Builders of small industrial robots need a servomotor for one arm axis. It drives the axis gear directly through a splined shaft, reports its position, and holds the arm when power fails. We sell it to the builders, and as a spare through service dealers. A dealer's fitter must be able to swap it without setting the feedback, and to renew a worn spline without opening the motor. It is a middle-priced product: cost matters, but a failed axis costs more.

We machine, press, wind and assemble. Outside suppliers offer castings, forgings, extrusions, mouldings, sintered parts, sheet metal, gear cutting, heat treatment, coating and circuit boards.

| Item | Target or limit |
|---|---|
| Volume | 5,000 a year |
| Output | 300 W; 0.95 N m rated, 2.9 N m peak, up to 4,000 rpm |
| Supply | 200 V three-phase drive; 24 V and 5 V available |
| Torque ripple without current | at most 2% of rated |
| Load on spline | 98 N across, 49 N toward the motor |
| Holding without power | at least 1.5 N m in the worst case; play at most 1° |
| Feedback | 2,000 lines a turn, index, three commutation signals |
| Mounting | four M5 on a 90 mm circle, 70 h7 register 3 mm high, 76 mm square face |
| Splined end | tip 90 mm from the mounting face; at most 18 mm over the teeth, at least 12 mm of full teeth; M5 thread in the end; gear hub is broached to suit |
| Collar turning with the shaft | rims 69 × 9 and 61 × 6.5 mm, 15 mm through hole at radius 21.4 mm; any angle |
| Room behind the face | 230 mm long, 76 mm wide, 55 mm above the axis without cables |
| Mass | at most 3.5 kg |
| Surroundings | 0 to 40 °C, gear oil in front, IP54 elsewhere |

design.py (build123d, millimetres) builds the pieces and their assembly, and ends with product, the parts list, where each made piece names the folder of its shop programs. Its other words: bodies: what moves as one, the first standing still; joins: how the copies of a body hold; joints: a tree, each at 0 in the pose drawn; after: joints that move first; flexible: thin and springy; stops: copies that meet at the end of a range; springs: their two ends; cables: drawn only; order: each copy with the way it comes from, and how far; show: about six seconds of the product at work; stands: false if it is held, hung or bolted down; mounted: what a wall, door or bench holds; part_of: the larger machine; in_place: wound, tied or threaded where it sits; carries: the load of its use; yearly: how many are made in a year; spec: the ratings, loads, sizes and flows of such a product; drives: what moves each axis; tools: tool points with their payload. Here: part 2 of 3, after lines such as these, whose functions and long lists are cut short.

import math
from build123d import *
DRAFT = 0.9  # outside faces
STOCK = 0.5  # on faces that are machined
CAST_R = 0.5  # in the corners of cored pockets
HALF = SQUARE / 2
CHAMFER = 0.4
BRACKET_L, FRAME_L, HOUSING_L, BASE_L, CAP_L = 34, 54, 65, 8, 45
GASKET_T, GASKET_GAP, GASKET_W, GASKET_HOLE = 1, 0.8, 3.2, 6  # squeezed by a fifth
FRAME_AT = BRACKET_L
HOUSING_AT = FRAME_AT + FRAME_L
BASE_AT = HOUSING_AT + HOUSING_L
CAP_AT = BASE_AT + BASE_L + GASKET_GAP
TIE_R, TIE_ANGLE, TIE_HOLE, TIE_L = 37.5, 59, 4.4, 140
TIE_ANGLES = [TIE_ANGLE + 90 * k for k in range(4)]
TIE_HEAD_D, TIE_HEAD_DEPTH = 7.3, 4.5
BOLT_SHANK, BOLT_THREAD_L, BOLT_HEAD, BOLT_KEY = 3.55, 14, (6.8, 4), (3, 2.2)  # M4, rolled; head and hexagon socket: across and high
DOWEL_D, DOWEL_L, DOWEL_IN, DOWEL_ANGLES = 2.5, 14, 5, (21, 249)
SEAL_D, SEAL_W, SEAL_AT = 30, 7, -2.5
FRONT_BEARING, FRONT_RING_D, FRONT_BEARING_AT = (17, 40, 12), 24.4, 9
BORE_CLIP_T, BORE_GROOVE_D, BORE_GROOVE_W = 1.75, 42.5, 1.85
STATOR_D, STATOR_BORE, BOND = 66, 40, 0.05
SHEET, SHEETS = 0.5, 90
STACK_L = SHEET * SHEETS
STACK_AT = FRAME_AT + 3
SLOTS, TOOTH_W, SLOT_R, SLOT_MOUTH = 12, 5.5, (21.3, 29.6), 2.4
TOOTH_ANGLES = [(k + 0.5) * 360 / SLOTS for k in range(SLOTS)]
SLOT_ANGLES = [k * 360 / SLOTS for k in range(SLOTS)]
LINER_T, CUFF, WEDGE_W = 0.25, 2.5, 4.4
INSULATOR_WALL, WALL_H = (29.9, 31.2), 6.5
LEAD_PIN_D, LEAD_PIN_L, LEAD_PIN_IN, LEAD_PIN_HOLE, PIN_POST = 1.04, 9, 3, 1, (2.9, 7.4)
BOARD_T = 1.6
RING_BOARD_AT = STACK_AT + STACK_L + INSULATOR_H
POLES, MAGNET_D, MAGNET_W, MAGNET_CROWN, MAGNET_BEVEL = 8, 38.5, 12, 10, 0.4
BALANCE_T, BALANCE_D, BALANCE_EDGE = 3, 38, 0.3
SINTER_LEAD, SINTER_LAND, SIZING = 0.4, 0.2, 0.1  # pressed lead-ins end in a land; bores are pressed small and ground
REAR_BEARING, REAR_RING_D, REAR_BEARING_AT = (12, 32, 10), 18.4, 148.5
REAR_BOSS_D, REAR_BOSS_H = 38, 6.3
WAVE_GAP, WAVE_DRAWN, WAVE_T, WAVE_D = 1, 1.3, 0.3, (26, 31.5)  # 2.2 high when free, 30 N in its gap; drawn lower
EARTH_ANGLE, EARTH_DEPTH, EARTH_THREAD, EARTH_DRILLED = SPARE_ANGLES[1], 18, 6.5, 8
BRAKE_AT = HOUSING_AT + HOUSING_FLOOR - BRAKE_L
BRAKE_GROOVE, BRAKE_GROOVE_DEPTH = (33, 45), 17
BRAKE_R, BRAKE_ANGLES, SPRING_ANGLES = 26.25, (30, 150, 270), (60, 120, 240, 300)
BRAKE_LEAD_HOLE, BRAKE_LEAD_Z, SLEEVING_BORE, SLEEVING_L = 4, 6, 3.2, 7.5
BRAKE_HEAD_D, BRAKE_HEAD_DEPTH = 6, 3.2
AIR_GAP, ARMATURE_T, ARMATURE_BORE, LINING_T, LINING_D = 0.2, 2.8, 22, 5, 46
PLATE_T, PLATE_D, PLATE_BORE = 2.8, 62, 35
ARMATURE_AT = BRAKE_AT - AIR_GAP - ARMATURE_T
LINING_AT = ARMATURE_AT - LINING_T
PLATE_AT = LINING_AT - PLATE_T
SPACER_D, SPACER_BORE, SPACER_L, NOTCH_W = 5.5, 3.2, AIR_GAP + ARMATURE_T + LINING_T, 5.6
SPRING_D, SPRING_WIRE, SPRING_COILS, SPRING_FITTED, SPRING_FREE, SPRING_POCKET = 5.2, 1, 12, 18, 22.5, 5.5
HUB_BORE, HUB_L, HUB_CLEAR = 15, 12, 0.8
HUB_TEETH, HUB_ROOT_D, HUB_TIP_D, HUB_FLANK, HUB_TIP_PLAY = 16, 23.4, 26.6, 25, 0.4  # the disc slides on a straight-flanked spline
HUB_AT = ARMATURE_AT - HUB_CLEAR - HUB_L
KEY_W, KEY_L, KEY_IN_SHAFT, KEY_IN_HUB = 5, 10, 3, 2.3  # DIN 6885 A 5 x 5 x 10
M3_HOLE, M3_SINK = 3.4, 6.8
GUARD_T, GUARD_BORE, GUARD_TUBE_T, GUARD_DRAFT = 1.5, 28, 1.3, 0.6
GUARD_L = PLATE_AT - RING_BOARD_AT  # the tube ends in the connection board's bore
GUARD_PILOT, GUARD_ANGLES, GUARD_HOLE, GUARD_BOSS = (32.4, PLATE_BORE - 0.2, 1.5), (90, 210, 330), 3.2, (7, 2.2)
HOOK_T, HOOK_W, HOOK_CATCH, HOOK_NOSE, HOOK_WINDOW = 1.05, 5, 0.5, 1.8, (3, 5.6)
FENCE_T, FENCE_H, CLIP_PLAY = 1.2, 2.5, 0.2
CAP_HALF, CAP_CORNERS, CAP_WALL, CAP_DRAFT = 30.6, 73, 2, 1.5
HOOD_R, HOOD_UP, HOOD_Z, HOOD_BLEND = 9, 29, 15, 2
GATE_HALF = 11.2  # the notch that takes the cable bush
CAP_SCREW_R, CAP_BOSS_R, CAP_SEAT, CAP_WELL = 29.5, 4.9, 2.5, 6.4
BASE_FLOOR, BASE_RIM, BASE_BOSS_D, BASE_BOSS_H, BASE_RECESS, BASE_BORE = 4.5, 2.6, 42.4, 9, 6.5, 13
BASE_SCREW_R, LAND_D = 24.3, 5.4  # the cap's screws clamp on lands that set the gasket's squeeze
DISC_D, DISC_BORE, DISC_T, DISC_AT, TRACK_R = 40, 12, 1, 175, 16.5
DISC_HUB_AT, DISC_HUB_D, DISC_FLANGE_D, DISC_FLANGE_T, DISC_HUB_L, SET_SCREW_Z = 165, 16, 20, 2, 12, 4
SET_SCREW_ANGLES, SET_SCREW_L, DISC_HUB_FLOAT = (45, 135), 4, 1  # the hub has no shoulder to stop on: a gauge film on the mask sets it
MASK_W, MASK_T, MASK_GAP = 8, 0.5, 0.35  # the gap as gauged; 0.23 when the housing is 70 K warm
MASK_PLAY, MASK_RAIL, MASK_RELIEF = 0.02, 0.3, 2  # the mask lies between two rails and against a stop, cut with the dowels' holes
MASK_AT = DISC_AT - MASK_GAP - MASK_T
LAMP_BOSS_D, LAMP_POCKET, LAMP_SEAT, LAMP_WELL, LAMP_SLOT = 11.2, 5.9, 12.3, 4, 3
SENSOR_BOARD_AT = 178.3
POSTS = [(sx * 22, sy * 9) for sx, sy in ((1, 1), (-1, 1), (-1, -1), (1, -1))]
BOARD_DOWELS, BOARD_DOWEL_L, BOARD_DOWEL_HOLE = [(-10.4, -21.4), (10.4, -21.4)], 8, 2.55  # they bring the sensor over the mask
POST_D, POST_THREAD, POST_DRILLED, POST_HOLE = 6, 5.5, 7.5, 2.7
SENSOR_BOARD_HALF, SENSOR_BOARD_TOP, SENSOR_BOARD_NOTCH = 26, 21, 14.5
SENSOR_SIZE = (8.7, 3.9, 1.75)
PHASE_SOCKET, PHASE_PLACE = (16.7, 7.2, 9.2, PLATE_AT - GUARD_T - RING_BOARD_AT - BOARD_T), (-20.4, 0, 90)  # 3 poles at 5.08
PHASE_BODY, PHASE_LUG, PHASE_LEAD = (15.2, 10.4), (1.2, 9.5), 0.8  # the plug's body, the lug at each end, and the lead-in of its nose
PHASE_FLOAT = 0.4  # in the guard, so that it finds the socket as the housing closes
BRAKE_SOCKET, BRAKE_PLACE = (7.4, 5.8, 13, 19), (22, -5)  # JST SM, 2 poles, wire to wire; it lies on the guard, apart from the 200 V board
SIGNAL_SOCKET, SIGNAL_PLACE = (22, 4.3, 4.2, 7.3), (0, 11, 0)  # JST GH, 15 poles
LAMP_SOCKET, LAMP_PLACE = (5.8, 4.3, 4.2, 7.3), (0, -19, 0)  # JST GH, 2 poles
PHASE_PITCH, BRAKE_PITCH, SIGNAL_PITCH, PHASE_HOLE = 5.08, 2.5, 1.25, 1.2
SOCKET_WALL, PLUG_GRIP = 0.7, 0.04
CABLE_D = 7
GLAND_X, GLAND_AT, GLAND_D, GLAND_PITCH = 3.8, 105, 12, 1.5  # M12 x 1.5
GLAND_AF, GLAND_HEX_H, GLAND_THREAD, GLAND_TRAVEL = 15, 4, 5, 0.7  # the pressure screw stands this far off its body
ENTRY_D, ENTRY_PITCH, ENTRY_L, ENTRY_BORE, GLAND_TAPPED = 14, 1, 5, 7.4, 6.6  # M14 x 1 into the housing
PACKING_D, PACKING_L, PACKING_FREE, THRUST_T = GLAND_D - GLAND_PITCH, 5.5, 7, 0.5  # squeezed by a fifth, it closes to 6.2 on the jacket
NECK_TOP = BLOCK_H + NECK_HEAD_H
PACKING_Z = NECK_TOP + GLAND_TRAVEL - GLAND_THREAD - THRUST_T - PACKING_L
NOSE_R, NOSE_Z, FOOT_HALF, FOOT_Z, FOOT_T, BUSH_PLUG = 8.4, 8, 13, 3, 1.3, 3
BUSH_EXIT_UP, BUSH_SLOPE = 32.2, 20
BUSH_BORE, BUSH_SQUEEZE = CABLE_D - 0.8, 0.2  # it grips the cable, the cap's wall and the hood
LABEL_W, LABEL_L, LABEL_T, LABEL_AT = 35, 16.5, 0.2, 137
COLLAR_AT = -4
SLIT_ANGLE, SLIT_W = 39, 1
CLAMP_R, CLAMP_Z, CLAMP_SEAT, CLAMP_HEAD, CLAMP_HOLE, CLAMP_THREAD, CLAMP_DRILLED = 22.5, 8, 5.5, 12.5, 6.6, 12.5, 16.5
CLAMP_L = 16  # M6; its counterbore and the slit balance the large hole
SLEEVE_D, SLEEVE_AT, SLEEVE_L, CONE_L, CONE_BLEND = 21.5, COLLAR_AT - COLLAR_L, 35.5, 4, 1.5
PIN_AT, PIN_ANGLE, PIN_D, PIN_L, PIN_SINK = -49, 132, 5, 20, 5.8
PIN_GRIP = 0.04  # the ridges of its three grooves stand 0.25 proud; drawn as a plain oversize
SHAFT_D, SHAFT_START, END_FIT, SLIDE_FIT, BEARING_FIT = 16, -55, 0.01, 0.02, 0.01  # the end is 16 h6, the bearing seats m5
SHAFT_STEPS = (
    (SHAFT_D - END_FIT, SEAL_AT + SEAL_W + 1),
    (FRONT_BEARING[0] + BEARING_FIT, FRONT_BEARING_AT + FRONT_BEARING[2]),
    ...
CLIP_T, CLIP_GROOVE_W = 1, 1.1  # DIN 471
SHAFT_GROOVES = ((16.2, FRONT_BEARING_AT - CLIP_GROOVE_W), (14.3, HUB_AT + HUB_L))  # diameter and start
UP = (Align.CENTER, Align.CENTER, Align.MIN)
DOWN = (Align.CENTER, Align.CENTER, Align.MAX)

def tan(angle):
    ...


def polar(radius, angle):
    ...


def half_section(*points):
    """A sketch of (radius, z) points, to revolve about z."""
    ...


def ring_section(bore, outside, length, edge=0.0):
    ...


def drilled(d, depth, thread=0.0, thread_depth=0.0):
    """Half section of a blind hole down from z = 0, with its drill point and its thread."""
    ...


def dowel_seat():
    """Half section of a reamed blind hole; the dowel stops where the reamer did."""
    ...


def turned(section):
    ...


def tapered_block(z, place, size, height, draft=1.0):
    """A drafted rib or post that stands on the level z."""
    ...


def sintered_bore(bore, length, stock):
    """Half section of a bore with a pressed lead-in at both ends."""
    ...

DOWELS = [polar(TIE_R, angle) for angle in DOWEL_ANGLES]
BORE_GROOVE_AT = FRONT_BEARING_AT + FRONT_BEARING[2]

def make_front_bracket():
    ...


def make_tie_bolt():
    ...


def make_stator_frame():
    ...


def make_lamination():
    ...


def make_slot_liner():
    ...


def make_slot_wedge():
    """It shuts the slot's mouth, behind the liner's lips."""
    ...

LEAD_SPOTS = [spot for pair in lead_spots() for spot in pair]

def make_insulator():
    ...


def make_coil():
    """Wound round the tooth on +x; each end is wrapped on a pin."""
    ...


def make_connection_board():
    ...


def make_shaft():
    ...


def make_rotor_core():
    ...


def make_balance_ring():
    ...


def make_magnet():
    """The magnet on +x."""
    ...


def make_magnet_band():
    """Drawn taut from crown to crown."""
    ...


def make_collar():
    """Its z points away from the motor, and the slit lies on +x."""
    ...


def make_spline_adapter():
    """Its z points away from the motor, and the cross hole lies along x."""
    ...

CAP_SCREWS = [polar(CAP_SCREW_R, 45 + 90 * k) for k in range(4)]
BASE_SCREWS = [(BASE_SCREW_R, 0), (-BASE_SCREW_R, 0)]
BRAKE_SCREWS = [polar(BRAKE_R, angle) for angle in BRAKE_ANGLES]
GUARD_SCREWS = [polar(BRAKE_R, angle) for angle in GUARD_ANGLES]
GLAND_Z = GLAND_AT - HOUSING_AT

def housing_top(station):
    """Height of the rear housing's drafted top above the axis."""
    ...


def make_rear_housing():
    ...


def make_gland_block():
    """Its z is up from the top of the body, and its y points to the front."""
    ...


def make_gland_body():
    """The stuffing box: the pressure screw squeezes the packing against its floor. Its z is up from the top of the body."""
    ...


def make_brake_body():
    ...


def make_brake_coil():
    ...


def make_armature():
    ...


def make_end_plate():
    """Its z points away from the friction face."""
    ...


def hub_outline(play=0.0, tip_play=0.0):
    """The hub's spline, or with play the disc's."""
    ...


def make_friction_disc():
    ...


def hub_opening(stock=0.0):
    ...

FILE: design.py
def hub_blank(stock):
    land, lead = HUB_TIP_D / 2 - SINTER_LAND, 1.5 * SINTER_LEAD
    with BuildPart() as hub:
        extrude(hub_outline(), amount=HUB_L)
        # the teeth lead into the disc
        revolve(half_section((land - lead, HUB_L), (land, HUB_L - lead), (land + 1, HUB_L - lead), (land + 1, HUB_L)), axis=Axis.Z, mode=Mode.SUBTRACT)
        revolve(sintered_bore(HUB_BORE, HUB_L, stock), axis=Axis.Z, mode=Mode.SUBTRACT)
        extrude(hub_opening(stock), amount=HUB_L, mode=Mode.SUBTRACT)
    return hub.part


def make_brake_hub():
    return hub_blank(0)


PHASE_BODY_X = PHASE_PLACE[0] - (PHASE_BODY[1] - PHASE_SOCKET[1]) / 2
BRAKE_CLIP_Y = BRAKE_PLACE[1] + BRAKE_SOCKET[2] / 2
# Each hook: the place of its root, the way in which it looks, its play, and the height of its catch above the guard's floor
HOOKS = [*[((PHASE_BODY_X, side * (PHASE_BODY[0] / 2 + PHASE_LUG[0] + PHASE_FLOAT)), -90 * side, PHASE_FLOAT, PHASE_LUG[1] + 0.2) for side in (-1, 1)],
         *[((BRAKE_PLACE[0] + side * (BRAKE_SOCKET[0] / 2 + CLIP_PLAY), BRAKE_CLIP_Y), 90 + 90 * side, CLIP_PLAY, FENCE_H + BRAKE_SOCKET[1] + 0.1) for side in (-1, 1)]]


def hook(play, catch):
    """It stands on z = 0, points to -z and looks along +x."""
    reach, lean, tip = play + HOOK_CATCH, catch * tan(GUARD_DRAFT), catch + HOOK_NOSE
    with BuildPart() as arm:
        with BuildSketch(Plane.XZ):
            Polygon((0, 0), (-HOOK_T, 0), (tip * tan(GUARD_DRAFT) - HOOK_T, -tip), (0, -tip), (reach, -catch - 0.3), (reach, -catch), (lean, -catch), align=None)
        extrude(amount=HOOK_W, both=True)
        add(tapered_block(0, (0, 0), (2 * HOOK_W, HOOK_W), -tip, GUARD_DRAFT), mode=Mode.INTERSECT)
    return arm.part


def hook_window():
    """The opening under a hook's catch."""
    with BuildSketch() as sketch:
        Rectangle(*HOOK_WINDOW, align=(Align.MIN, Align.CENTER))
    return sketch.sketch


def make_lead_guard():
    """Its floor lies on the end plate, at z = 0."""
    bore, lean, (pilot_in, pilot_out, pilot_h) = GUARD_BORE / 2, GUARD_L * tan(GUARD_DRAFT), GUARD_PILOT
    tube, rim = bore + GUARD_TUBE_T, PLATE_D / 2
    with BuildPart() as guard:
        revolve(half_section((bore, -GUARD_L), (tube - 0.4, -GUARD_L), (tube, 1 - GUARD_L), (tube + lean, -GUARD_T - 0.5), (tube + lean + 0.5, -GUARD_T), (rim - 0.05, -GUARD_T),
                             (rim, 0), (pilot_out / 2, 0), (pilot_out / 2 - 0.05, pilot_h - 0.3), (pilot_out / 2 - 0.35, pilot_h), (pilot_in / 2 + 0.05, pilot_h), (pilot_in / 2, 0),
                             (bore + lean + 0.8, 0), (bore + lean, -0.8)), axis=Axis.Z)
        with Locations(*GUARD_SCREWS):
            Cone(GUARD_BOSS[0] / 2 - 0.2, GUARD_BOSS[0] / 2, GUARD_BOSS[1], align=DOWN)
            Cylinder(GUARD_HOLE / 2, GUARD_BOSS[1], align=DOWN, mode=Mode.SUBTRACT)
        for side in (-1, 1):
            # fences beside the phase plug; saddles and stops for the brake's socket
            add(tapered_block(-GUARD_T, (PHASE_BODY_X + side * (PHASE_BODY[1] / 2 + PHASE_FLOAT + FENCE_T / 2), 0), (FENCE_T, PHASE_BODY[0] / 2), -FENCE_H))
            end = BRAKE_CLIP_Y + side * BRAKE_SOCKET[2] / 2
            add(tapered_block(-GUARD_T, (BRAKE_PLACE[0], end - side * FENCE_T / 4), (BRAKE_SOCKET[0] - 1, FENCE_T), -FENCE_H))
            add(tapered_block(-GUARD_T, (BRAKE_PLACE[0], end + side * (FENCE_T / 2 + 0.1)), (BRAKE_SOCKET[0] - 2, FENCE_T), -FENCE_H - SOCKET_WALL + 0.1))
        for place, turn, play, catch in HOOKS:
            root = Location((*place, -GUARD_T), turn)
            extrude(root * hook_window(), amount=GUARD_T, dir=(0, 0, 1), mode=Mode.SUBTRACT)
            add(root * hook(play, catch))
    return guard.part


def make_spacer():
    return turned(ring_section(SPACER_BORE, SPACER_D, SPACER_L))


def make_brake_spring():
    return turned(ring_section(SPRING_D - 2 * SPRING_WIRE, SPRING_D, SPRING_FITTED))


# ---------------------------------------------------------------- encoder

def cap_outline(z, more=0.0):
    with BuildSketch(Plane.XY.offset(z)) as sketch:
        Rectangle(2 * (CAP_HALF + more), 2 * (CAP_HALF + more))
        Circle(CAP_CORNERS / 2 + more, mode=Mode.INTERSECT)
        fillet(sketch.vertices(), 3)
    return sketch.sketch


def cap_room(z, wall, lean=0.0):
    """The room between the four screw bosses, with all its walls moved in by lean."""
    half, boss = CAP_HALF - wall - lean, CAP_BOSS_R + lean
    with BuildSketch(Plane.XY.offset(z)) as sketch:
        Rectangle(2 * half, 2 * half)
        step = 2 * (CAP_SCREWS[0][0] - boss + 15)
        with GridLocations(step, step, 2, 2):
            RectangleRounded(30, 30, boss, mode=Mode.SUBTRACT)
        fillet([v for v in sketch.vertices() if max(abs(v.X), abs(v.Y)) > half - 0.01], 1.8)
    return sketch.sketch


def arch(z, radius, foot):
    """The hood's section: round above, and straight down to the height foot."""
    with BuildSketch(Plane.XY.offset(z)) as sketch:
        with BuildLine():
            Polyline((-radius, HOOD_UP), (-radius, foot), (radius, foot), (radius, HOOD_UP))
            ThreePointArc((radius, HOOD_UP), (0, HOOD_UP + radius), (-radius, HOOD_UP))
        make_face()
    return sketch.sketch


POST_TOP = SENSOR_BOARD_AT - BASE_AT
LAMP_TOP = MASK_AT - BASE_AT
BASE_RECESS_PROFILE = [(REAR_BOSS_D / 2 + CHAMFER, 0), (REAR_BOSS_D / 2, CHAMFER), (REAR_BOSS_D / 2, BASE_RECESS)]


def encoder_base_casting():
    recess = REAR_BOSS_D / 2
    with BuildPart() as casting:
        extrude(cap_outline(-STOCK, 0.2), amount=BASE_L + STOCK, taper=1.5)
        extrude(cap_room(BASE_L, BASE_RIM), amount=BASE_FLOOR - BASE_L, taper=4, mode=Mode.SUBTRACT)
        fillet(casting.faces().filter_by(Plane.XY).sort_by(Axis.Z)[1].edges(), CAST_R)
        with BuildSketch(Plane.XY.offset(BASE_FLOOR)):
            Circle(BASE_BOSS_D / 2)
        extrude(amount=BASE_BOSS_H - BASE_FLOOR, taper=5)
        with Locations(*[(*spot, BASE_FLOOR) for spot in POSTS + BOARD_DOWELS]):
            Cone(POST_D / 2 + 0.4, POST_D / 2, POST_TOP + STOCK - BASE_FLOOR, align=UP)
        with Locations(*[(*spot, BASE_L) for spot in CAP_SCREWS]):
            Cone(LAND_D / 2, LAND_D / 2 - 0.05, GASKET_GAP, align=UP)
        # holder of emitter and mask, open on one side for the leads
        with Locations((0, -TRACK_R, BASE_FLOOR)):
            Cone(LAMP_BOSS_D / 2 + 0.5, LAMP_BOSS_D / 2, LAMP_TOP + MASK_RAIL + STOCK - BASE_FLOOR, align=UP)
        with BuildSketch(Plane.XY.offset(BASE_BOSS_H)):
            with Locations((0, -TRACK_R)):
                Circle(LAMP_WELL / 2)
                Rectangle(LAMP_SLOT, LAMP_BOSS_D / 2 + 1, align=(Align.CENTER, Align.MAX))
        extrude(amount=LAMP_TOP + MASK_RAIL + STOCK - BASE_BOSS_H, taper=-2, mode=Mode.SUBTRACT)
        revolve(half_section((0, -STOCK), (recess - 0.3, -STOCK), (recess - 0.7, BASE_RECESS - STOCK), (BASE_BORE / 2 + 0.3, BASE_RECESS - STOCK),
                             (BASE_BORE / 2, BASE_BOSS_H), (0, BASE_BOSS_H)), axis=Axis.Z, mode=Mode.SUBTRACT)
    return casting.part


def make_encoder_base():
    with BuildPart() as base:
        add(encoder_base_casting())
        split(bisect_by=Plane.XY, keep=Keep.TOP)
        split(bisect_by=Plane.XY.offset(POST_TOP), keep=Keep.BOTTOM)
        revolve(half_section((0, 0), *BASE_RECESS_PROFILE, (0, BASE_RECESS)), axis=Axis.Z, mode=Mode.SUBTRACT)
        with Locations((0, -TRACK_R, LAMP_TOP)):
            Cylinder(LAMP_POCKET / 2, LAMP_TOP - LAMP_SEAT, align=DOWN, mode=Mode.SUBTRACT)
            with Locations((0, 0, MASK_RAIL)):
                Cylinder(LAMP_BOSS_D / 2 + 0.2, 2 * STOCK, align=UP, mode=Mode.SUBTRACT)
            # the mask's seat; its flanks run on past the stop
            with Locations((0, MASK_W / 2)):
                Box(MASK_W + MASK_PLAY, LAMP_BOSS_D, MASK_RAIL, align=(Align.CENTER, Align.MAX, Align.MIN), mode=Mode.SUBTRACT)
            with GridLocations(MASK_W + MASK_PLAY - MASK_RELIEF, 0, 2, 1):
                Box(MASK_RELIEF, LAMP_BOSS_D + 1, MASK_RAIL, align=UP, mode=Mode.SUBTRACT)
        with Locations(*[(*spot, POST_TOP) for spot in BOARD_DOWELS]):
            add(turned(dowel_seat()), mode=Mode.SUBTRACT)
        with Locations(*CAP_SCREWS, *BASE_SCREWS):
            Cylinder(M3_HOLE / 2, BASE_L + GASKET_GAP, align=UP, mode=Mode.SUBTRACT)
        with Locations(*[(*spot, POST_TOP) for spot in POSTS]):
            add(turned(drilled(2.05, POST_DRILLED, 2.5, POST_THREAD)), mode=Mode.SUBTRACT)
    return base.part


def gate_outline(z):
    """The notch in the cap's top, seen from above, at height z."""
    with BuildSketch(Plane.XZ.offset(-z)) as sketch:
        wide = GATE_HALF + HOOD_Z * tan(CAP_DRAFT)
        Polygon((-wide, 0), (wide, 0), (GATE_HALF, HOOD_Z), (-GATE_HALF, HOOD_Z), align=None)
    return sketch.sketch


def make_encoder_cap():
    depth = CAP_L - CAP_WALL
    with BuildPart() as room:
        loft([cap_room(0, CAP_WALL), cap_room(depth, CAP_WALL, depth * tan(CAP_DRAFT))], ruled=True)
        fillet(room.faces().sort_by(Axis.Z)[-1].edges(), 0.8)
    with BuildPart() as cap:
        extrude(cap_outline(0), amount=CAP_L, taper=DRAFT)
        extrude(arch(HOOD_Z, HOOD_R, HOOD_UP - 4), amount=CAP_L - HOOD_Z, taper=DRAFT)
        fillet([e for e in cap.edges() if e.length > 25 and abs(e.center().X) < HOOD_R + 1 and abs(e.center().Y - CAP_HALF) < 1 and HOOD_Z + 1 < e.center().Z < CAP_L - 1], HOOD_BLEND)
        fillet(cap.faces().sort_by(Axis.Z)[-1].edges(), 1)
        add(room.part, mode=Mode.SUBTRACT)
        extrude(arch(HOOD_Z, HOOD_R - CAP_WALL, HOOD_UP - 6), amount=depth - 1 - HOOD_Z, taper=CAP_DRAFT, mode=Mode.SUBTRACT)
        extrude(gate_outline(HOOD_UP - 4), amount=2 * HOOD_R, dir=(0, 1, 0), mode=Mode.SUBTRACT)
        # screw wells, open to the rear
        with Locations(*[(*spot, CAP_SEAT) for spot in CAP_SCREWS]):
            Cone(CAP_WELL / 2, CAP_WELL / 2 + (CAP_L - CAP_SEAT) * tan(CAP_DRAFT), CAP_L - CAP_SEAT, align=UP, mode=Mode.SUBTRACT)
            Cone(M3_HOLE / 2, M3_HOLE / 2 + 0.2, CAP_SEAT, align=DOWN, mode=Mode.SUBTRACT)
    return cap.part


def gasket_outline():
    with BuildSketch() as sketch:
        add(cap_outline(0))
        add(cap_room(0, GASKET_W), mode=Mode.SUBTRACT)
        with Locations(*CAP_SCREWS):
            Circle(GASKET_HOLE / 2, mode=Mode.SUBTRACT)
    return sketch.sketch


def make_cap_gasket():
    with BuildPart() as gasket:
        extrude(gasket_outline(), amount=GASKET_T)
    return gasket.part


BUSH_AXIS = Plane((0, BUSH_EXIT_UP, NOSE_Z), x_dir=(1, 0, 0), z_dir=(0, tan(BUSH_SLOPE), -1))


def bush_blank():
    """In the cap's coordinates: it slides into the notch, and its plug enters the hood."""
    outer, inner, low = CAP_HALF - HOOD_Z / 2 * tan(DRAFT) - BUSH_SQUEEZE, CAP_HALF - CAP_WALL, HOOD_UP - 6
    with BuildPart() as bush:
        extrude(gate_outline(inner), amount=outer - inner, dir=(0, 1, 0))
        with Locations((0, outer, HOOD_Z)):
            Box(2 * FOOT_HALF, FOOT_T, HOOD_Z - FOOT_Z, align=(Align.CENTER, Align.MIN, Align.MAX))
        with Locations((0, inner, HOOD_Z)):
            Box(2 * FOOT_HALF, FOOT_T, HOOD_Z, align=(Align.CENTER, Align.MAX, Align.MAX))
        extrude(arch(NOSE_Z, NOSE_R, low), amount=HOOD_Z - NOSE_Z)
        extrude(arch(HOOD_Z, HOOD_R - CAP_WALL + BUSH_SQUEEZE, low), amount=BUSH_PLUG)
    return bush.part


def make_cable_bush():
    with BuildPart() as bush:
        add(bush_blank())
        with Locations(BUSH_AXIS):
            Cylinder(BUSH_BORE / 2, 40, mode=Mode.SUBTRACT)
    return bush.part


FLANGE_END = DISC_AT - DISC_HUB_AT
DISC_HUB_PROFILE = [(DISC_HUB_D / 2 - 0.3, 0), (DISC_HUB_D / 2, 0.3), (DISC_HUB_D / 2, FLANGE_END - DISC_FLANGE_T), (DISC_FLANGE_D / 2, FLANGE_END - DISC_FLANGE_T),
                    (DISC_FLANGE_D / 2, FLANGE_END), ((DISC_BORE - BOND) / 2, FLANGE_END), ((DISC_BORE - BOND) / 2, DISC_HUB_L - 0.3), (DISC_BORE / 2 - 0.3, DISC_HUB_L)]
TAIL_D = SHAFT_STEPS[-1][0] + SLIDE_FIT


def make_disc_hub():
    bore = TAIL_D / 2
    with BuildPart() as hub:
        revolve(half_section((bore, 0.3), (bore + 0.3, 0), *DISC_HUB_PROFILE, (bore, DISC_HUB_L)), axis=Axis.Z)
        with Locations(*[Location((0, 0, SET_SCREW_Z), angle) for angle in SET_SCREW_ANGLES]):
            Cylinder(1.5, DISC_HUB_D, rotation=(0, 90, 0), align=UP, mode=Mode.SUBTRACT)
    return hub.part


def sensor_board_outline():
    with BuildSketch() as sketch:
        with Locations((0, SENSOR_BOARD_TOP)):
            Rectangle(2 * SENSOR_BOARD_HALF, SENSOR_BOARD_HALF + SENSOR_BOARD_TOP, align=(Align.CENTER, Align.MAX))
        with GridLocations(2 * SENSOR_BOARD_NOTCH + 30, 2 * SENSOR_BOARD_NOTCH + 30, 2, 2):
            RectangleRounded(30, 30, 5, mode=Mode.SUBTRACT)
    return sketch.sketch


def make_encoder_board():
    with BuildPart() as board:
        with BuildSketch():
            add(sensor_board_outline())
            with Locations(*POSTS):
                Circle(POST_HOLE / 2, mode=Mode.SUBTRACT)
            with Locations(*BOARD_DOWELS):
                Circle(BOARD_DOWEL_HOLE / 2, mode=Mode.SUBTRACT)
        extrude(amount=BOARD_T)
    return board.part


# ---------------------------------------------------------------- bought parts

def make_block(*size):
    with BuildPart() as block:
        Box(*size, align=UP)
    return block.part


def make_screw(d, length, head_d, head_h, key):
    """ISO 4762 cap screw."""
    with BuildPart() as screw:
        revolve(half_section((0, -length), (0.4 * d, -length), (d / 2, 0.1 * d - length), (d / 2, 0), (head_d / 2, 0), (head_d / 2, 0.9 * head_h),
                             (head_d / 2 - 0.1 * head_h, head_h), (0, head_h)), axis=Axis.Z)
        with BuildSketch(Plane.XY.offset(head_h)):
            RegularPolygon(key / 2, 6, major_radius=False)
        extrude(amount=-0.55 * head_h, mode=Mode.SUBTRACT)
    return screw.part


def make_sunk_screw(d, length, head_d, key):
    """ISO 10642 countersunk screw."""
    with BuildPart() as screw:
        revolve(half_section((0, -length), (0.4 * d, -length), (d / 2, 0.1 * d - length), (d / 2, (d - head_d) / 2), (head_d / 2, 0), (0, 0)), axis=Axis.Z)
        with BuildSketch():
            RegularPolygon(key / 2, 6, major_radius=False)
        extrude(amount=-1.3, mode=Mode.SUBTRACT)
    return screw.part


def make_set_screw(d, length, key):
    with BuildPart() as screw:
        revolve(half_section((0, -length), (0.38 * d, -length), (d / 2, 0.12 * d - length), (d / 2, 0), (0, 0)), axis=Axis.Z)
        with BuildSketch():
            RegularPolygon(key / 2, 6, major_radius=False)
        extrude(amount=-1.5, mode=Mode.SUBTRACT)
    return screw.part


def make_circlip(bore, outside, thickness, gap):
    with BuildPart() as clip:
        revolve(ring_section(bore, outside, thickness), axis=Axis.Z)
        Box(outside, gap, thickness, align=(Align.MIN, Align.CENTER, Align.MIN), mode=Mode.SUBTRACT)
    return clip.part


def make_lip_seal():
    """Its z points to the oil: closed back at z = 0, lip and open side above."""
    lip, outside = SHAFT_D / 2 - 0.15, SEAL_D / 2
    return turned(half_section((lip + 0.8, 0), (outside, 0), (outside, SEAL_W), (outside - 1.5, SEAL_W), (outside - 1.5, 1.5), (lip + 2, 1.5),
                               (lip + 1.8, SEAL_W - 1), (lip + 0.6, SEAL_W - 1), (lip, SEAL_W - 2), (lip + 0.8, SEAL_W - 4)))


def make_wave_washer():
    """Three waves."""
    rise = (WAVE_DRAWN - WAVE_T) / 2
    rims = [Edge.make_spline([Vector(*polar(d / 2, a), rise * (1 + math.cos(math.radians(3 * a)))) for a in range(0, 360, 15)], periodic=True) for d in WAVE_D]
    with BuildPart() as washer:
        add(Solid.extrude(Face.make_surface_from_curves(*rims), (0, 0, WAVE_T)))
    return washer.part


def make_key():
    with BuildPart() as key:
        with BuildSketch(Plane.YZ):
            SlotOverall(KEY_L, KEY_W, rotation=90)
        extrude(amount=KEY_W)
    return key.part


def make_pin(d, length):
    r, edge = d / 2, d / 10
    return turned(half_section((0, 0), (r - edge, 0), (r, edge), (r, length - edge), (r - edge, length), (0, length)))


def make_gland():
    """The pressure screw."""
    with BuildPart() as gland:
        with BuildSketch():
            RegularPolygon(GLAND_AF / 2, 6, major_radius=False)
        extrude(amount=GLAND_HEX_H)
        flat, corner = GLAND_AF / 2, GLAND_AF / 2 + 1
        revolve(half_section((0, 0), (flat, 0), (corner, 0.6), (corner, GLAND_HEX_H - 0.8), (flat - 0.3, GLAND_HEX_H), (0, GLAND_HEX_H)), axis=Axis.Z, mode=Mode.INTERSECT)
        Cylinder(GLAND_D / 2, GLAND_THREAD, align=DOWN)
        Hole(CABLE_D / 2 + 0.1)
    return gland.part


def make_emitter():
    with BuildPart() as emitter:
        Cylinder(2.9, 1, align=UP)
        Cylinder(2.5, 6.1, align=UP)
        with Locations((0, 0, 6.1)):
            Sphere(2.5, arc_size1=0, align=UP)
        with Locations((-1.27, 0), (1.27, 0)):
            Box(0.5, 0.5, 2.5, align=DOWN)
    return emitter.part


def make_socket(width, depth, height, mated):
    with BuildPart() as socket:
        Box(width, depth, height, align=UP)
        with Locations((0, 0, 2 * SOCKET_WALL)):
            Box(width - 2 * SOCKET_WALL, depth - 2 * SOCKET_WALL, height, align=UP, mode=Mode.SUBTRACT)
        with Locations((0, depth / 2, 2 * SOCKET_WALL)):
            Box(1.6, 2 * SOCKET_WALL, height, align=UP, mode=Mode.SUBTRACT)
    return socket.part


def make_plug(width, depth, height, mated):
    with BuildPart() as plug:
        with Locations((0, 0, 2 * SOCKET_WALL)):
            Box(width - 2 * SOCKET_WALL + PLUG_GRIP, depth - 2 * SOCKET_WALL, mated - 2 * SOCKET_WALL, align=UP)
        with Locations((0, depth / 2 - SOCKET_WALL, 2 * SOCKET_WALL)):
            Box(1.5, 2 * SOCKET_WALL, mated - 2 * SOCKET_WALL, align=UP)
    return plug.part


def make_phase_plug():
    """Its wires leave on +y."""
    width, depth, height, mated = PHASE_SOCKET
    with BuildPart() as plug:
        add(make_plug(*PHASE_SOCKET))
        chamfer([edge for edge in plug.faces().sort_by(Axis.Z)[0].edges() if edge.center().Y < depth / 4], PHASE_LEAD)
        with Locations((0, PHASE_PLACE[0] - PHASE_BODY_X, mated)):
            Box(*PHASE_BODY, mated - height, align=DOWN)
            Box(PHASE_BODY[0] + 2 * PHASE_LUG[0], HOOK_W + 2, PHASE_LUG[1], align=DOWN)
    return plug.part


TERMINAL_T, TERMINAL_REACH, LOCK_WASHER = 0.6, 9, (3.2, 6, 0.4)


def make_ring_terminal():
    with BuildPart() as terminal:
        with BuildSketch():
            Circle(3)
            Rectangle(TERMINAL_REACH, 2.6, align=(Align.MIN, Align.CENTER))
            Circle(1.6, mode=Mode.SUBTRACT)
        extrude(amount=TERMINAL_T)
        with Locations((TERMINAL_REACH, 0, 1.3)):
            Cylinder(1.25, 4, rotation=(0, 90, 0), align=DOWN)
    return terminal.part


# ---------------------------------------------------------------- places

AXIS = Plane((0, 0, HALF), x_dir=(-1, 0, 0), z_dir=(0, 1, 0)).location


def at(station, spot=(0, 0), turn=0.0):
    """A piece whose z points to the rear."""
    return AXIS * Pos(*spot, station) * Rot(0, 0, turn)


def facing_front(station, spot=(0, 0), turn=0.0):
    """A piece whose z points to the front; its x lies at the angle turn."""
    return at(station, spot, turn) * Rot(180, 0, 0)


def on_board(station, place):
    return at(station + BOARD_T, place[:2], place[2])


def radial(station, radius, angle):
    """A piece whose z points away from the axis."""
    return at(station, polar(radius, angle), angle) * Rot(0, 90, 0)


ON_TOP = at(GLAND_AT, (GLAND_X, HALF)) * Rot(-90, 0, 0)
COLLAR_PLACE = facing_front(COLLAR_AT, turn=SLIT_ANGLE)
CLAMP_PLACE = COLLAR_PLACE * Location((CLAMP_R, CLAMP_SEAT, CLAMP_Z), (-90, 0, 0))
EARTH_SPOT, EARTH_AT = polar(TIE_R, EARTH_ANGLE), HOUSING_AT + EARTH_DEPTH
BRAKE_PLUG_AT = PLATE_AT - GUARD_T - FENCE_H - BRAKE_SOCKET[1] / 2
IN_CLIP = at(BRAKE_PLUG_AT, BRAKE_PLACE) * Rot(-90, 0, 0)
SPRING_SPOTS = [polar(BRAKE_R, angle) for angle in SPRING_ANGLES]

if __name__ == "__main__":
    lamination, liner, insulator, coil = make_lamination(), make_slot_liner(), make_insulator(), make_coil()
    magnet, balance_ring, spacer, spring = make_magnet(), make_balance_ring(), make_spacer(), make_brake_spring()
    tie_bolt, board_screw, plate_screw = make_tie_bolt(), make_screw(2.5, 6, 4.5, 2.5, 2), make_sunk_screw(3, 16, 6.7, 2)
    brake_screw, base_screw, cap_screw = (make_screw(3, length, 5.5, 3, 2.5) for length in (8, 10, 16))
    wedge, guard_screw, set_screw = make_slot_wedge(), make_screw(3, 5, 5.5, 3, 2.5), make_set_screw(3, SET_SCREW_L, 1.5)
    dowel, board_dowel, lead_pin = make_pin(DOWEL_D, DOWEL_L), make_pin(DOWEL_D, BOARD_DOWEL_L), make_pin(LEAD_PIN_D, LEAD_PIN_L)
    assembly = Compound(children=[
        at(0) * make_front_bracket(),  # Front bracket-1
        at(FRAME_AT) * make_stator_frame(),  # Stator frame-1
        at(HOUSING_AT) * make_rear_housing(),  # Rear housing-1
        at(BASE_AT) * make_encoder_base(),  # Encoder base-1
        at(CAP_AT - (GASKET_T + GASKET_GAP) / 2) * make_cap_gasket(),  # Cap gasket-1
        at(CAP_AT) * make_encoder_cap(),  # Encoder cap-1
        at(CAP_AT) * make_cable_bush(),  # Cable bush-1
        ON_TOP * make_gland_block(),  # Gland block-1
        ON_TOP * make_gland_body(),  # Gland body-1
        ON_TOP * Pos(0, 0, PACKING_Z) * turned(ring_section(BUSH_BORE, PACKING_D, PACKING_L)),  # Gland packing-1
        ON_TOP * Pos(0, 0, PACKING_Z + PACKING_L) * turned(ring_section(ENTRY_BORE, PACKING_D - 0.2, THRUST_T)),  # Thrust washer-1
        ON_TOP * Pos(0, 0, NECK_TOP + GLAND_TRAVEL) * Rot(0, 0, 20) * make_gland(),  # Cable gland-1
        at(LABEL_AT, (0, housing_top(LABEL_AT))) * Rot(DRAFT - 90, 0, 0) * make_block(LABEL_W, LABEL_L, LABEL_T),  # Rating label-1
        *[at(BASE_AT - TIE_HEAD_DEPTH, polar(TIE_R, angle)) * tie_bolt for angle in TIE_ANGLES],  # Tie bolt
        *[at(station, spot) * dowel for station in (FRAME_AT + DOWEL_IN - DOWEL_L, HOUSING_AT - DOWEL_IN) for spot in DOWELS],  # Dowel
        *[at(BASE_AT + BASE_FLOOR, spot) * base_screw for spot in BASE_SCREWS],  # Base screw
        *[at(CAP_AT + CAP_SEAT, spot) * cap_screw for spot in CAP_SCREWS],  # Cap screw

        *[at(STACK_AT + k * SHEET) * lamination for k in range(SHEETS)],  # Lamination
        *[at(STACK_AT - CUFF, turn=angle) * liner for angle in SLOT_ANGLES],  # Slot liner
        *[at(STACK_AT - CUFF, turn=angle) * wedge for angle in SLOT_ANGLES],  # Slot wedge
        facing_front(STACK_AT) * insulator,  # Insulator-1
        at(STACK_AT + STACK_L) * insulator,  # Insulator-2
        *[at(STACK_AT + STACK_L / 2, turn=angle) * coil for angle in TOOTH_ANGLES],  # Stator coil
        *[at(STACK_AT + STACK_L + WALL_H - LEAD_PIN_IN, spot) * lead_pin for spot in LEAD_SPOTS],  # Terminal pin
        at(RING_BOARD_AT) * make_connection_board(),  # Connection board-1
        on_board(RING_BOARD_AT, PHASE_PLACE) * make_socket(*PHASE_SOCKET),  # Phase socket-1
        on_board(RING_BOARD_AT, PHASE_PLACE) * make_phase_plug(),  # Phase plug-1
        at(PLATE_AT) * make_lead_guard(),  # Lead guard-1
        *[facing_front(PLATE_AT - GUARD_BOSS[1], spot) * guard_screw for spot in GUARD_SCREWS],  # Guard screw
        IN_CLIP * make_socket(*BRAKE_SOCKET),  # Brake socket-1
        IN_CLIP * make_plug(*BRAKE_SOCKET),  # Brake plug-1
        facing_front(EARTH_AT, EARTH_SPOT) * turned(ring_section(*LOCK_WASHER)),  # Lock washer-1
        facing_front(EARTH_AT - LOCK_WASHER[2], EARTH_SPOT, EARTH_ANGLE + 180) * make_ring_terminal(),  # Earth terminal-1
        facing_front(EARTH_AT - TERMINAL_T - LOCK_WASHER[2], EARTH_SPOT) * make_screw(3, 6, 5.5, 3, 2.5),  # Earth screw-1

        at(0, turn=PIN_ANGLE) * make_shaft(),  # Shaft-1
        at(STACK_AT) * make_rotor_core(),  # Rotor core-1
        *[at(station) * balance_ring for station in (STACK_AT - BALANCE_T, STACK_AT + STACK_L)],  # Balance ring
        *[at(STACK_AT, turn=k * 360 / POLES) * magnet for k in range(POLES)],  # Magnet
        at(STACK_AT) * make_magnet_band(),  # Magnet band-1
        COLLAR_PLACE * make_collar(),  # Collar-1
        CLAMP_PLACE * make_screw(6, CLAMP_L, 10, 6, 5),  # Clamp screw-1
        facing_front(SLEEVE_AT, turn=PIN_ANGLE) * make_spline_adapter(),  # Spline adapter-1
        radial(PIN_AT, -PIN_L / 2, PIN_ANGLE) * make_pin(PIN_D + PIN_GRIP, PIN_L),  # Cross pin-1

        facing_front(SEAL_AT + SEAL_W) * make_lip_seal(),  # Lip seal-1
        at(FRONT_BEARING_AT) * turned(ring_section(FRONT_BEARING[0], FRONT_RING_D, FRONT_BEARING[2])),  # Front bearing inner-1
        at(FRONT_BEARING_AT) * turned(ring_section(FRONT_RING_D + 0.6, *FRONT_BEARING[1:])),  # Front bearing outer-1
        at(BORE_GROOVE_AT, turn=90) * make_circlip(35.5, BORE_GROOVE_D, BORE_CLIP_T, 8),  # Bore circlip-1
        at(FRONT_BEARING_AT - CLIP_T) * make_circlip(SHAFT_GROOVES[0][0], 20.8, CLIP_T, 2),  # Bearing circlip-1
        at(REAR_BEARING_AT) * turned(ring_section(REAR_BEARING[0], REAR_RING_D, REAR_BEARING[2])),  # Rear bearing inner-1
        at(REAR_BEARING_AT) * turned(ring_section(REAR_RING_D + 0.6, *REAR_BEARING[1:])),  # Rear bearing outer-1
        at(BASE_AT + BASE_RECESS - (WAVE_GAP + WAVE_DRAWN) / 2) * make_wave_washer(),  # Wave washer-1

        at(BRAKE_AT) * make_brake_body(),  # Brake body-1
        at(BRAKE_AT + 1) * make_brake_coil(),  # Brake coil-1
        radial(BRAKE_AT + BRAKE_LEAD_Z, BRAKE_GROOVE[1] / 2, 0) * turned(ring_section(SLEEVING_BORE, BRAKE_LEAD_HOLE, SLEEVING_L)),  # Lead sleeve-1
        *[at(BRAKE_AT - AIR_GAP, spot) * spring for spot in SPRING_SPOTS],  # Brake spring
        at(ARMATURE_AT) * make_armature(),  # Armature-1
        at(LINING_AT, turn=PIN_ANGLE) * make_friction_disc(),  # Friction disc-1
        facing_front(LINING_AT, turn=180) * make_end_plate(),  # End plate-1
        *[at(LINING_AT, spot) * spacer for spot in BRAKE_SCREWS],  # Spacer
        *[facing_front(PLATE_AT + 0.05, spot) * plate_screw for spot in BRAKE_SCREWS],  # Plate screw
        *[at(BASE_AT - BRAKE_HEAD_DEPTH, spot) * brake_screw for spot in BRAKE_SCREWS],  # Brake screw
        at(HUB_AT, turn=PIN_ANGLE) * make_brake_hub(),  # Brake hub-1
        at(HUB_AT + HUB_L / 2, polar(HUB_BORE / 2 - KEY_IN_SHAFT, PIN_ANGLE), PIN_ANGLE) * make_key(),  # Key-1
        at(HUB_AT + HUB_L) * make_circlip(SHAFT_GROOVES[1][0], 18.7, CLIP_T, 2),  # Hub circlip-1

        at(DISC_HUB_AT) * make_disc_hub(),  # Disc hub-1
        *[radial(DISC_HUB_AT + SET_SCREW_Z, SHAFT_STEPS[-1][0] / 2 + SET_SCREW_L, angle) * set_screw for angle in SET_SCREW_ANGLES],  # Set screw
        at(DISC_AT) * turned(ring_section(DISC_BORE, DISC_D, DISC_T)),  # Code disc-1
        at(BASE_AT + LAMP_SEAT, (0, -TRACK_R)) * make_emitter(),  # Emitter-1
        at(MASK_AT, (0, -TRACK_R)) * make_block(MASK_W, MASK_W, MASK_T),  # Mask-1
        facing_front(SENSOR_BOARD_AT, (0, -TRACK_R)) * make_block(*SENSOR_SIZE),  # Photo sensor-1
        at(SENSOR_BOARD_AT) * make_encoder_board(),  # Encoder board-1
        *[at(SENSOR_BOARD_AT + BOARD_T, spot) * board_screw for spot in POSTS],  # Board screw
        *[at(SENSOR_BOARD_AT - DOWEL_IN, spot) * board_dowel for spot in BOARD_DOWELS],  # Board dowel
        on_board(SENSOR_BOARD_AT, SIGNAL_PLACE) * make_socket(*SIGNAL_SOCKET),  # Signal socket-1
        on_board(SENSOR_BOARD_AT, SIGNAL_PLACE) * make_plug(*SIGNAL_SOCKET),  # Signal plug-1
        on_board(SENSOR_BOARD_AT, LAMP_PLACE) * make_socket(*LAMP_SOCKET),  # Emitter socket-1
        on_board(SENSOR_BOARD_AT, LAMP_PLACE) * make_plug(*LAMP_SOCKET),  # Emitter plug-1
    ])


def spot(x, up, station):
    return [-x, station, HALF + up]


def cable(d, finish, *points):
    """Each point: x and height as seen from behind, station, and the cable's direction there in the same order."""
    return {"d": d, "finish": finish, "through": [["stator", spot(x, up, station), [-way[0], way[2], way[1]]] for x, up, station, way in points]}


REARWARD, FORWARD, UPWARD, DOWNWARD = (0, 0, 1), (0, 0, -1), (0, 1, 0), (0, -1, 0)
JACKET = "#34353c rubber"
PAINT = "#4a4b52 paint"

PHASE_ENTRY_X, PHASE_ENTRY_AT = PHASE_BODY_X - PHASE_BODY[1] / 2, PLATE_AT - 6
SIGNAL_TOP = SENSOR_BOARD_AT + BOARD_T + SIGNAL_SOCKET[3]
JACKET_END = HALF - ENTRY_L - 1.5
INTO_HOOD = (0, -tan(BUSH_SLOPE), 1)
OUT_OF_HOOD = (0, tan(BUSH_SLOPE), -1)


def in_bush(z):
    """The point of the bush's bore that lies z behind the cap's front."""
    return 0, BUSH_EXIT_UP - (z - NOSE_Z) * tan(BUSH_SLOPE), CAP_AT + z


def core_start(angle):
    x, along = polar(2, angle)
    return GLAND_X + x, JACKET_END, GLAND_AT + along, DOWNWARD


def round_guard(radius, angle, station):
    """A point on a run that goes anticlockwise round the guard's tube."""
    return *polar(radius, angle), station, (*polar(1, angle + 90), 0)


def phase_core(k, finish):
    up, lane = k * PHASE_PITCH, PHASE_ENTRY_AT - 11.2 + 1.7 * k
    return cable(1.5, finish, core_start(210 - 60 * k), round_guard(26.3 - 1.7 * k, 108, lane + 1.5), round_guard(26.5, 140 - 6 * k, lane),
                 (PHASE_ENTRY_X - 4.7, up + 1, PHASE_ENTRY_AT - 5, (0, -0.35, 1)), (PHASE_ENTRY_X, up, PHASE_ENTRY_AT, (1, 0, 0)))


def brake_core(k):
    x, up = BRAKE_PLACE[0] + k * BRAKE_PITCH / 2, BRAKE_PLACE[1] + BRAKE_SOCKET[3]
    return cable(1.2, "yellow rubber", core_start(30 * k), (13.5, 23 + k, BRAKE_PLUG_AT - 1.5, (1, -0.45, 0.3)), (x, up, BRAKE_PLUG_AT, DOWNWARD))


def brake_lead(k):
    """Along the wall, past the end plate, and into the socket on the guard."""
    up, hole, x = 0.6 * k, BRAKE_AT + BRAKE_LEAD_Z, BRAKE_PLACE[0] - k * BRAKE_PITCH / 2
    return cable(1, "yellow rubber", (BRAKE_GROOVE[1] / 2 - 0.1, up, hole + 0.8, (1, 0, 0)), (27.7, up, hole + 0.8, (1, 0, 0)), (31.7, up, hole - 3.2, FORWARD),
                 (32.1, up, PLATE_AT - GUARD_T, FORWARD), (30.5, up - 6, BRAKE_PLUG_AT - 0.8 - up, (-0.2, -1, -0.15)),
                 (x + 4.2, BRAKE_PLACE[1] - 5, BRAKE_PLUG_AT - 0.8 - up, (-1, 0, 0)), (x, BRAKE_PLACE[1], BRAKE_PLUG_AT, UPWARD))


def earth_core():
    """It has more slack than any live core, and so is the last to be pulled."""
    crimp = EARTH_AT - LOCK_WASHER[2] - 1.3
    return cable(1.5, "green rubber", core_start(90), round_guard(25, 100, PLATE_AT - 6.5), round_guard(26, 128, PLATE_AT - 3.5), (*polar(25.5, 145), crimp + 3.5, (0, -0.25, -1)),
                 (*polar(21.5, 135), crimp - 1, (1, 0.45, 0)), (*polar(TIE_R - TERMINAL_REACH, EARTH_ANGLE), crimp, (*polar(1, EARTH_ANGLE), 0)))


def signal_pair(k, finish):
    x, up, station = in_bush(22)
    across, high = polar(2 * bool(k), 90 - 50 * k)
    return cable(1.4, finish, (across, up + high, station, INTO_HOOD), (1.9 * k, 18.5, SIGNAL_TOP + 8, (0.15 * k, -1, 0)), (2 * SIGNAL_PITCH * k, SIGNAL_PLACE[1], SIGNAL_TOP, FORWARD))


def emitter_lead(k, finish):
    x, edge, foot = k * SIGNAL_PITCH / 2, -SENSOR_BOARD_HALF - 1.1, BASE_AT + LAMP_SEAT - 2
    return cable(0.8, finish, (1.3 * x, -TRACK_R, foot, DOWNWARD), (x, -22.5, foot, DOWNWARD), (x, edge, foot + 4.6, REARWARD), (x, edge, SIGNAL_TOP, REARWARD),
                 (x, (edge + LAMP_PLACE[1]) / 2, SIGNAL_TOP + 4, UPWARD), (x, LAMP_PLACE[1], SIGNAL_TOP, FORWARD))


# Supplies, all from the drive in its cabinet, which fuses them, limits current and winding heat, and on a stop cuts phases and brake together:
#   phases U, V, W: 200 V, 1.9 A rated, 5.9 A peak; power cable, 0.5 mm2 cores, phase plug (8 A), connection board, twelve coils in star
#   brake: 24 V, 0.4 A, from the drive's brake relay; power cable, brake plug on the lead guard, brake coil with its suppressor diode
#   earth: power cable, ring terminal, serrated washer, bare seat in the rear housing; its own screw goes in dry
#   encoder: 5 V, 0.2 A; encoder cable, signal plug, encoder board; it feeds the emitter, the sensor and two line drivers,
#   which return A, B, Z, U, V and W as six pairs; each twisted pair is drawn as one core
# All cores of the power cable end in the rear housing, and are laid and clamped while it is open; the phase plug mates as it closes.
cables = [
    cable(CABLE_D, JACKET, (GLAND_X, JACKET_END, GLAND_AT, UPWARD), (GLAND_X, 62, GLAND_AT, UPWARD), (3.2, 85, 104, (0, 1, -0.1)), (6.5, 111, 96, (0.35, 1, -0.45)),
          (22, 131, 83, (1, 0.85, -0.75)), (38.5, 144, 70, (1, 0.8, -0.85))),
    cable(CABLE_D, JACKET, (*in_bush(22), OUT_OF_HOOD), (*in_bush(NOSE_Z), OUT_OF_HOOD), (8, 44.5, 153, (0.85, 0.95, -0.62)), (26.5, 67, 142, (0.45, 1, -0.35)),
          (31, 92, 137.5, (0.05, 1, 0)), (31.5, 115, 161, (0, 0, 1)), (30, 106, 186, (-0.05, -0.55, 1))),
    *[phase_core(k, f"{colour} rubber") for k, colour in ((-1, "black"), (0, "red"), (1, "white"))],
    *[brake_core(k) for k in (-1, 1)],
    *[brake_lead(k) for k in (-1, 1)],
    earth_core(),
    *[signal_pair(k - 3, f"{colour} rubber") for k, colour in enumerate(("red", "blue", "green", "yellow", "orange", "grey", "white"))],
    emitter_lead(-1, "red rubber"), emitter_lead(1, "black rubber"),
]


def numbered(name, count):
    return [f"{name}-{k + 1}" for k in range(count)]


def put(copies, way, travel):
    return {"put": [copies] if isinstance(copies, str) else copies, "from": list(way), "travel": travel}


def tapped(d, pitch, start, end):
    return {"male": False, "d": d, "pitch": pitch, "from": list(start), "to": list(end)}


def outward(angle):
    x, up = polar(1, angle)
    return [-x, 0, up]


BEHIND, AHEAD, ABOVE = (0, 1, 0), (0, -1, 0), (0, 0, 1)
LAMINATIONS, LINERS, COILS, MAGNETS = numbered("Lamination", SHEETS), numbered("Slot liner", SLOTS), numbered("Stator coil", SLOTS), numbered("Magnet", POLES)
SPRINGS, WEDGES, LEAD_PINS = numbered("Brake spring", len(SPRING_SPOTS)), numbered("Slot wedge", SLOTS), numbered("Terminal pin", 2 * SLOTS)
FRAME_DOWELS = numbered("Dowel", 2 * len(DOWELS))
CLAMP_WAY = list(Plane(CLAMP_PLACE).z_dir)
RATED_TORQUE, PEAK_TORQUE, TOP_RPM = 0.95, 2.9, 4000

product = {
    "name": "AC servomotor with splined shaft, 200 V 300 W, with brake and encoder",
    "yearly": 5000,
    "part_of": "industrial robot",
    "stands": False,
    "mounted": ["Front bracket-1"],
    "pieces": {
        "Front bracket": {"folder": "front_bracket", "material": "aluminium A380", "finish": PAINT},
        "Stator frame": {"folder": "stator_frame", "material": "aluminium 6063-T6", "finish": PAINT},
        "Rear housing": {"folder": "rear_housing", "material": "aluminium A380", "finish": PAINT,
                         "threads": [tapped(ENTRY_D, ENTRY_PITCH, (GLAND_X, HALF, GLAND_Z), (GLAND_X, HALF - ENTRY_L, GLAND_Z))]},
        "Encoder base": {"folder": "encoder_base", "material": "aluminium A380", "finish": PAINT},
        "Encoder cap": {"folder": "encoder_cap", "material": "aluminium A380", "finish": PAINT},
        "Tie bolt": {"folder": "tie_bolt", "material": "bolt steel 23MnB4", "finish": "blackened steel",
                     "threads": [{"male": True, "d": 4, "pitch": 0.7, "from": [0, 0, -TIE_L], "to": [0, 0, BOLT_THREAD_L - TIE_L]}]},
        "Cap gasket": {"folder": "cap_gasket", "material": "rubber NBR", "finish": "black rubber"},
        "Cable bush": {"folder": "cable_bush", "material": "rubber NBR", "finish": "#45464c rubber"},
        "Gland block": {"folder": "gland_block", "material": "PBT-GF30 V0", "finish": "#2b2c32 plastic"},
        "Gland body": {"folder": "gland_body", "material": "free-cutting steel 11SMnPb30", "finish": "blackened steel",
                       "threads": [{"male": True, "d": ENTRY_D, "pitch": ENTRY_PITCH, "from": [0, 0, -ENTRY_L], "to": [0, 0, 0]}]},
        "Lead guard": {"folder": "lead_guard", "material": "PBT-GF30 V0", "finish": "#e8dfc4 plastic"},
        "Lamination": {"folder": "lamination", "material": "electrical steel M400-50A", "finish": "steel"},
        "Insulator": {"folder": "insulator", "material": "PBT-GF30 V0", "finish": "#e8dfc4 plastic"},
        "Connection board": {"folder": "connection_board", "material": "FR4", "finish": "green plastic"},
        "Shaft": {"folder": "shaft", "material": "steel C45", "finish": "steel"},
        "Rotor core": {"folder": "rotor_core", "material": "sintered steel", "finish": "steel"},
        "Balance ring": {"folder": "balance_ring", "material": "aluminium 6061-T6", "finish": "aluminium"},
        "Collar": {"folder": "collar", "material": "steel C45", "finish": "blackened steel"},
        "Spline adapter": {"folder": "spline_adapter", "material": "alloy steel 42CrMo4", "finish": "steel"},
        "Brake body": {"folder": "brake_body", "material": "free-cutting steel 11SMnPb30", "finish": "zinc steel"},
        "Armature": {"folder": "armature", "material": "mild steel S235", "finish": "steel"},
        "End plate": {"folder": "end_plate", "material": "mild steel S235", "finish": "steel"},
        "Friction disc": {"folder": "friction_disc", "material": "bakelite", "finish": "#5b4630 plastic"},  # a filled phenolic lining, friction 0.35
        "Brake hub": {"folder": "brake_hub", "material": "sintered steel", "finish": "steel"},
        "Spacer": {"folder": "spacer", "material": "free-cutting steel 11SMnPb30", "finish": "steel"},
        "Brake spring": {"folder": "brake_spring", "material": "spring steel", "finish": "steel"},
        "Disc hub": {"folder": "disc_hub", "material": "aluminium 6061-T6", "finish": "aluminium"},
        "Encoder board": {"folder": "encoder_board", "material": "FR4", "finish": "green plastic"},
        "Stator coil": {"bought": "motor winding, 160 turns of enamelled copper wire 0.28, class F, 200 V", "material": "copper", "finish": "copper", "grams": 11},
        "Slot liner": {"bought": "slot liner, polyester film 0.25, class F", "material": "PET", "finish": "white plastic", "grams": 0.4},
        "Slot wedge": {"bought": "slot closure strip, polyester film 0.25 x 4.4, class F", "material": "PET", "finish": "white plastic", "grams": 0.08},
        "Terminal pin": {"bought": "barbed bobbin pin 1 x 9, tinned brass", "material": "brass", "finish": "tin", "grams": 0.06},  # its barbs are drawn as an oversize
        "Magnet": {"bought": "loaf magnet NdFeB N38SH 12 x 3.2 x 45, crown R10", "material": "steel", "finish": "nickel", "grams": 10.2},
        "Magnet band": {"bought": "glass banding tape in epoxy, 0.25", "finish": "#d9d2a8 plastic", "grams": 2.5},
        "Brake coil": {"bought": "brake coil 24 V 10 W, 58 ohm, potted on its bobbin with a suppressor diode, 300 V leads", "material": "copper", "finish": "copper", "grams": 58},
        "Lead sleeve": {"bought": "silicone sleeving 4 x 3.2", "material": "silicone", "finish": "black rubber", "grams": 0.1},
        # Each bearing is one sealed unit, greased for life; drawn as two plain rings
        "Front bearing inner": {"bought": "BEARING 6203", "grams": 19},
        "Front bearing outer": {"bought": "BEARING 6203", "grams": 46},
        "Rear bearing inner": {"bought": "BEARING 6201", "grams": 11},
        "Rear bearing outer": {"bought": "BEARING 6201", "grams": 26},
        "Lip seal": {"bought": "shaft seal DIN 3760 A 16 x 30 x 7 NBR", "material": "rubber NBR", "finish": "black rubber", "grams": 5},
        "Bore circlip": {"bought": "circlip DIN 472 40 x 1.75", "material": "spring steel", "finish": "blackened steel", "flexible": True, "grams": 4.7},
        "Bearing circlip": {"bought": "circlip DIN 471 17 x 1", "material": "spring steel", "finish": "blackened steel", "flexible": True, "grams": 0.8},
        "Hub circlip": {"bought": "circlip DIN 471 15 x 1", "material": "spring steel", "finish": "blackened steel", "flexible": True, "grams": 0.7},
        "Wave washer": {"bought": "wave spring washer 26 x 31.5 x 0.3, free height 2.2, for a 32 bore", "material": "spring steel", "finish": "steel", "flexible": True, "grams": 0.6},
        "Key": {"bought": "parallel key DIN 6885 A 5 x 5 x 10", "material": "steel", "finish": "steel", "grams": 1.8},
        "Cross pin": {"bought": "grooved pin ISO 8740 5 x 20", "material": "steel", "finish": "blackened steel", "grams": 3},
        "Dowel": {"bought": "ISO2338 2.5x14"},
        "Board dowel": {"bought": "ISO2338 2.5x8"},
        # The packing is drawn as squeezed
        "Gland packing": {"bought": f"gland packing ring NBR 10.4 x 7.2 x {PACKING_FREE}", "material": "rubber NBR", "finish": "black rubber", "grams": 0.4},
        "Thrust washer": {"bought": "gland thrust washer 10.3 x 7.4 x 0.5", "material": "steel", "finish": "zinc steel", "grams": 0.2},
        "Cable gland": {"bought": "cable gland pressure screw M12 x 1.5, nickel-plated brass", "material": "brass", "finish": "nickel", "grams": 7,
                        "threads": [{"male": True, "d": GLAND_D, "pitch": GLAND_PITCH, "from": [0, 0, 0], "to": [0, 0, -GLAND_THREAD]}]},
        "Rating label": {"bought": "self-adhesive polyester label 35 x 16.5", "material": "PET", "finish": "#8dbbea plastic", "grams": 0.2},
        "Code disc": {"bought": "glass code disc 40 x 12 x 1, 2000 lines, index and 8-pole commutation", "material": "glass", "finish": "clear", "grams": 2.9},
        "Mask": {"bought": "glass encoder mask 8 x 8 x 0.5", "material": "glass", "finish": "clear", "grams": 0.1},
        "Emitter": {"bought": "infrared LED 5 mm, collimated, 20 mA 0.03 W", "finish": "clear", "grams": 0.3},
        "Photo sensor": {"bought": "six-channel photodiode array with comparators, clear SO-14, 5 V", "finish": "black plastic", "grams": 0.2},
        "Phase socket": {"bought": "connector header MCV 1,5/3-G-5,08, 320 V 8 A", "material": "PA6", "finish": "white plastic", "grams": 1.2},
        "Phase plug": {"bought": "connector plug, 3 poles at 5.08, side entry, panel mount, 320 V 8 A", "material": "PA6", "finish": "white plastic", "grams": 3},
        "Brake socket": {"bought": "wire-to-wire receptacle JST SMR-02V, 250 V 3 A", "material": "PA6", "finish": "white plastic", "grams": 0.5},
        "Brake plug": {"bought": "plug JST SMP-02V, 250 V 3 A", "material": "PA6", "finish": "white plastic", "grams": 0.4},
        "Signal socket": {"bought": "header JST BM15B-GHS, 1 A", "material": "PA6", "finish": "white plastic", "grams": 0.5},
        "Signal plug": {"bought": "plug JST GHR-15V, 1 A", "material": "PA6", "finish": "white plastic", "grams": 0.5},
        "Emitter socket": {"bought": "header JST BM02B-GHS, 1 A", "material": "PA6", "finish": "white plastic", "grams": 0.1},
        "Emitter plug": {"bought": "plug JST GHR-02V, 1 A", "material": "PA6", "finish": "white plastic", "grams": 0.1},
        "Earth terminal": {"bought": "crimp ring terminal M3, 0.75 mm2", "material": "copper", "finish": "tin", "grams": 0.4},
        "Lock washer": {"bought": "serrated lock washer DIN 6798 A 3.2", "material": "spring steel", "finish": "zinc steel", "grams": 0.06},  # drawn flat
        "Clamp screw": {"bought": "ISO4762 M6x16", "finish": "blackened steel"},
        "Cap screw": {"bought": "ISO4762 M3x16"},
        "Base screw": {"bought": "ISO4762 M3x10"},
        "Brake screw": {"bought": "ISO4762 M3x8"},
        "Earth screw": {"bought": "ISO4762 M3x6"},
        "Guard screw": {"bought": "ISO4762 M3x5"},
        "Board screw": {"bought": "ISO4762 M2.5x6"},
        "Plate screw": {"bought": "ISO10642 M3x16"},
        "Set screw": {"bought": "ISO4026 M3x4"},
    },
    "bodies": {
        "stator": ["Front bracket-1"],
        "rotor": ["Shaft-1", "Rotor core-1", "Balance ring-1", "Balance ring-2", *MAGNETS, "Magnet band-1", "Collar-1", "Clamp screw-1", "Spline adapter-1",
                  "Cross pin-1", "Front bearing inner-1", "Rear bearing inner-1", "Bearing circlip-1", "Brake hub-1", "Key-1", "Hub circlip-1",
                  "Disc hub-1", "Set screw-1", "Set screw-2", "Code disc-1",
                  "Friction disc-1"],  # it turns with the hub, but floats along it within the air gap
        "armature": ["Armature-1"],
    },
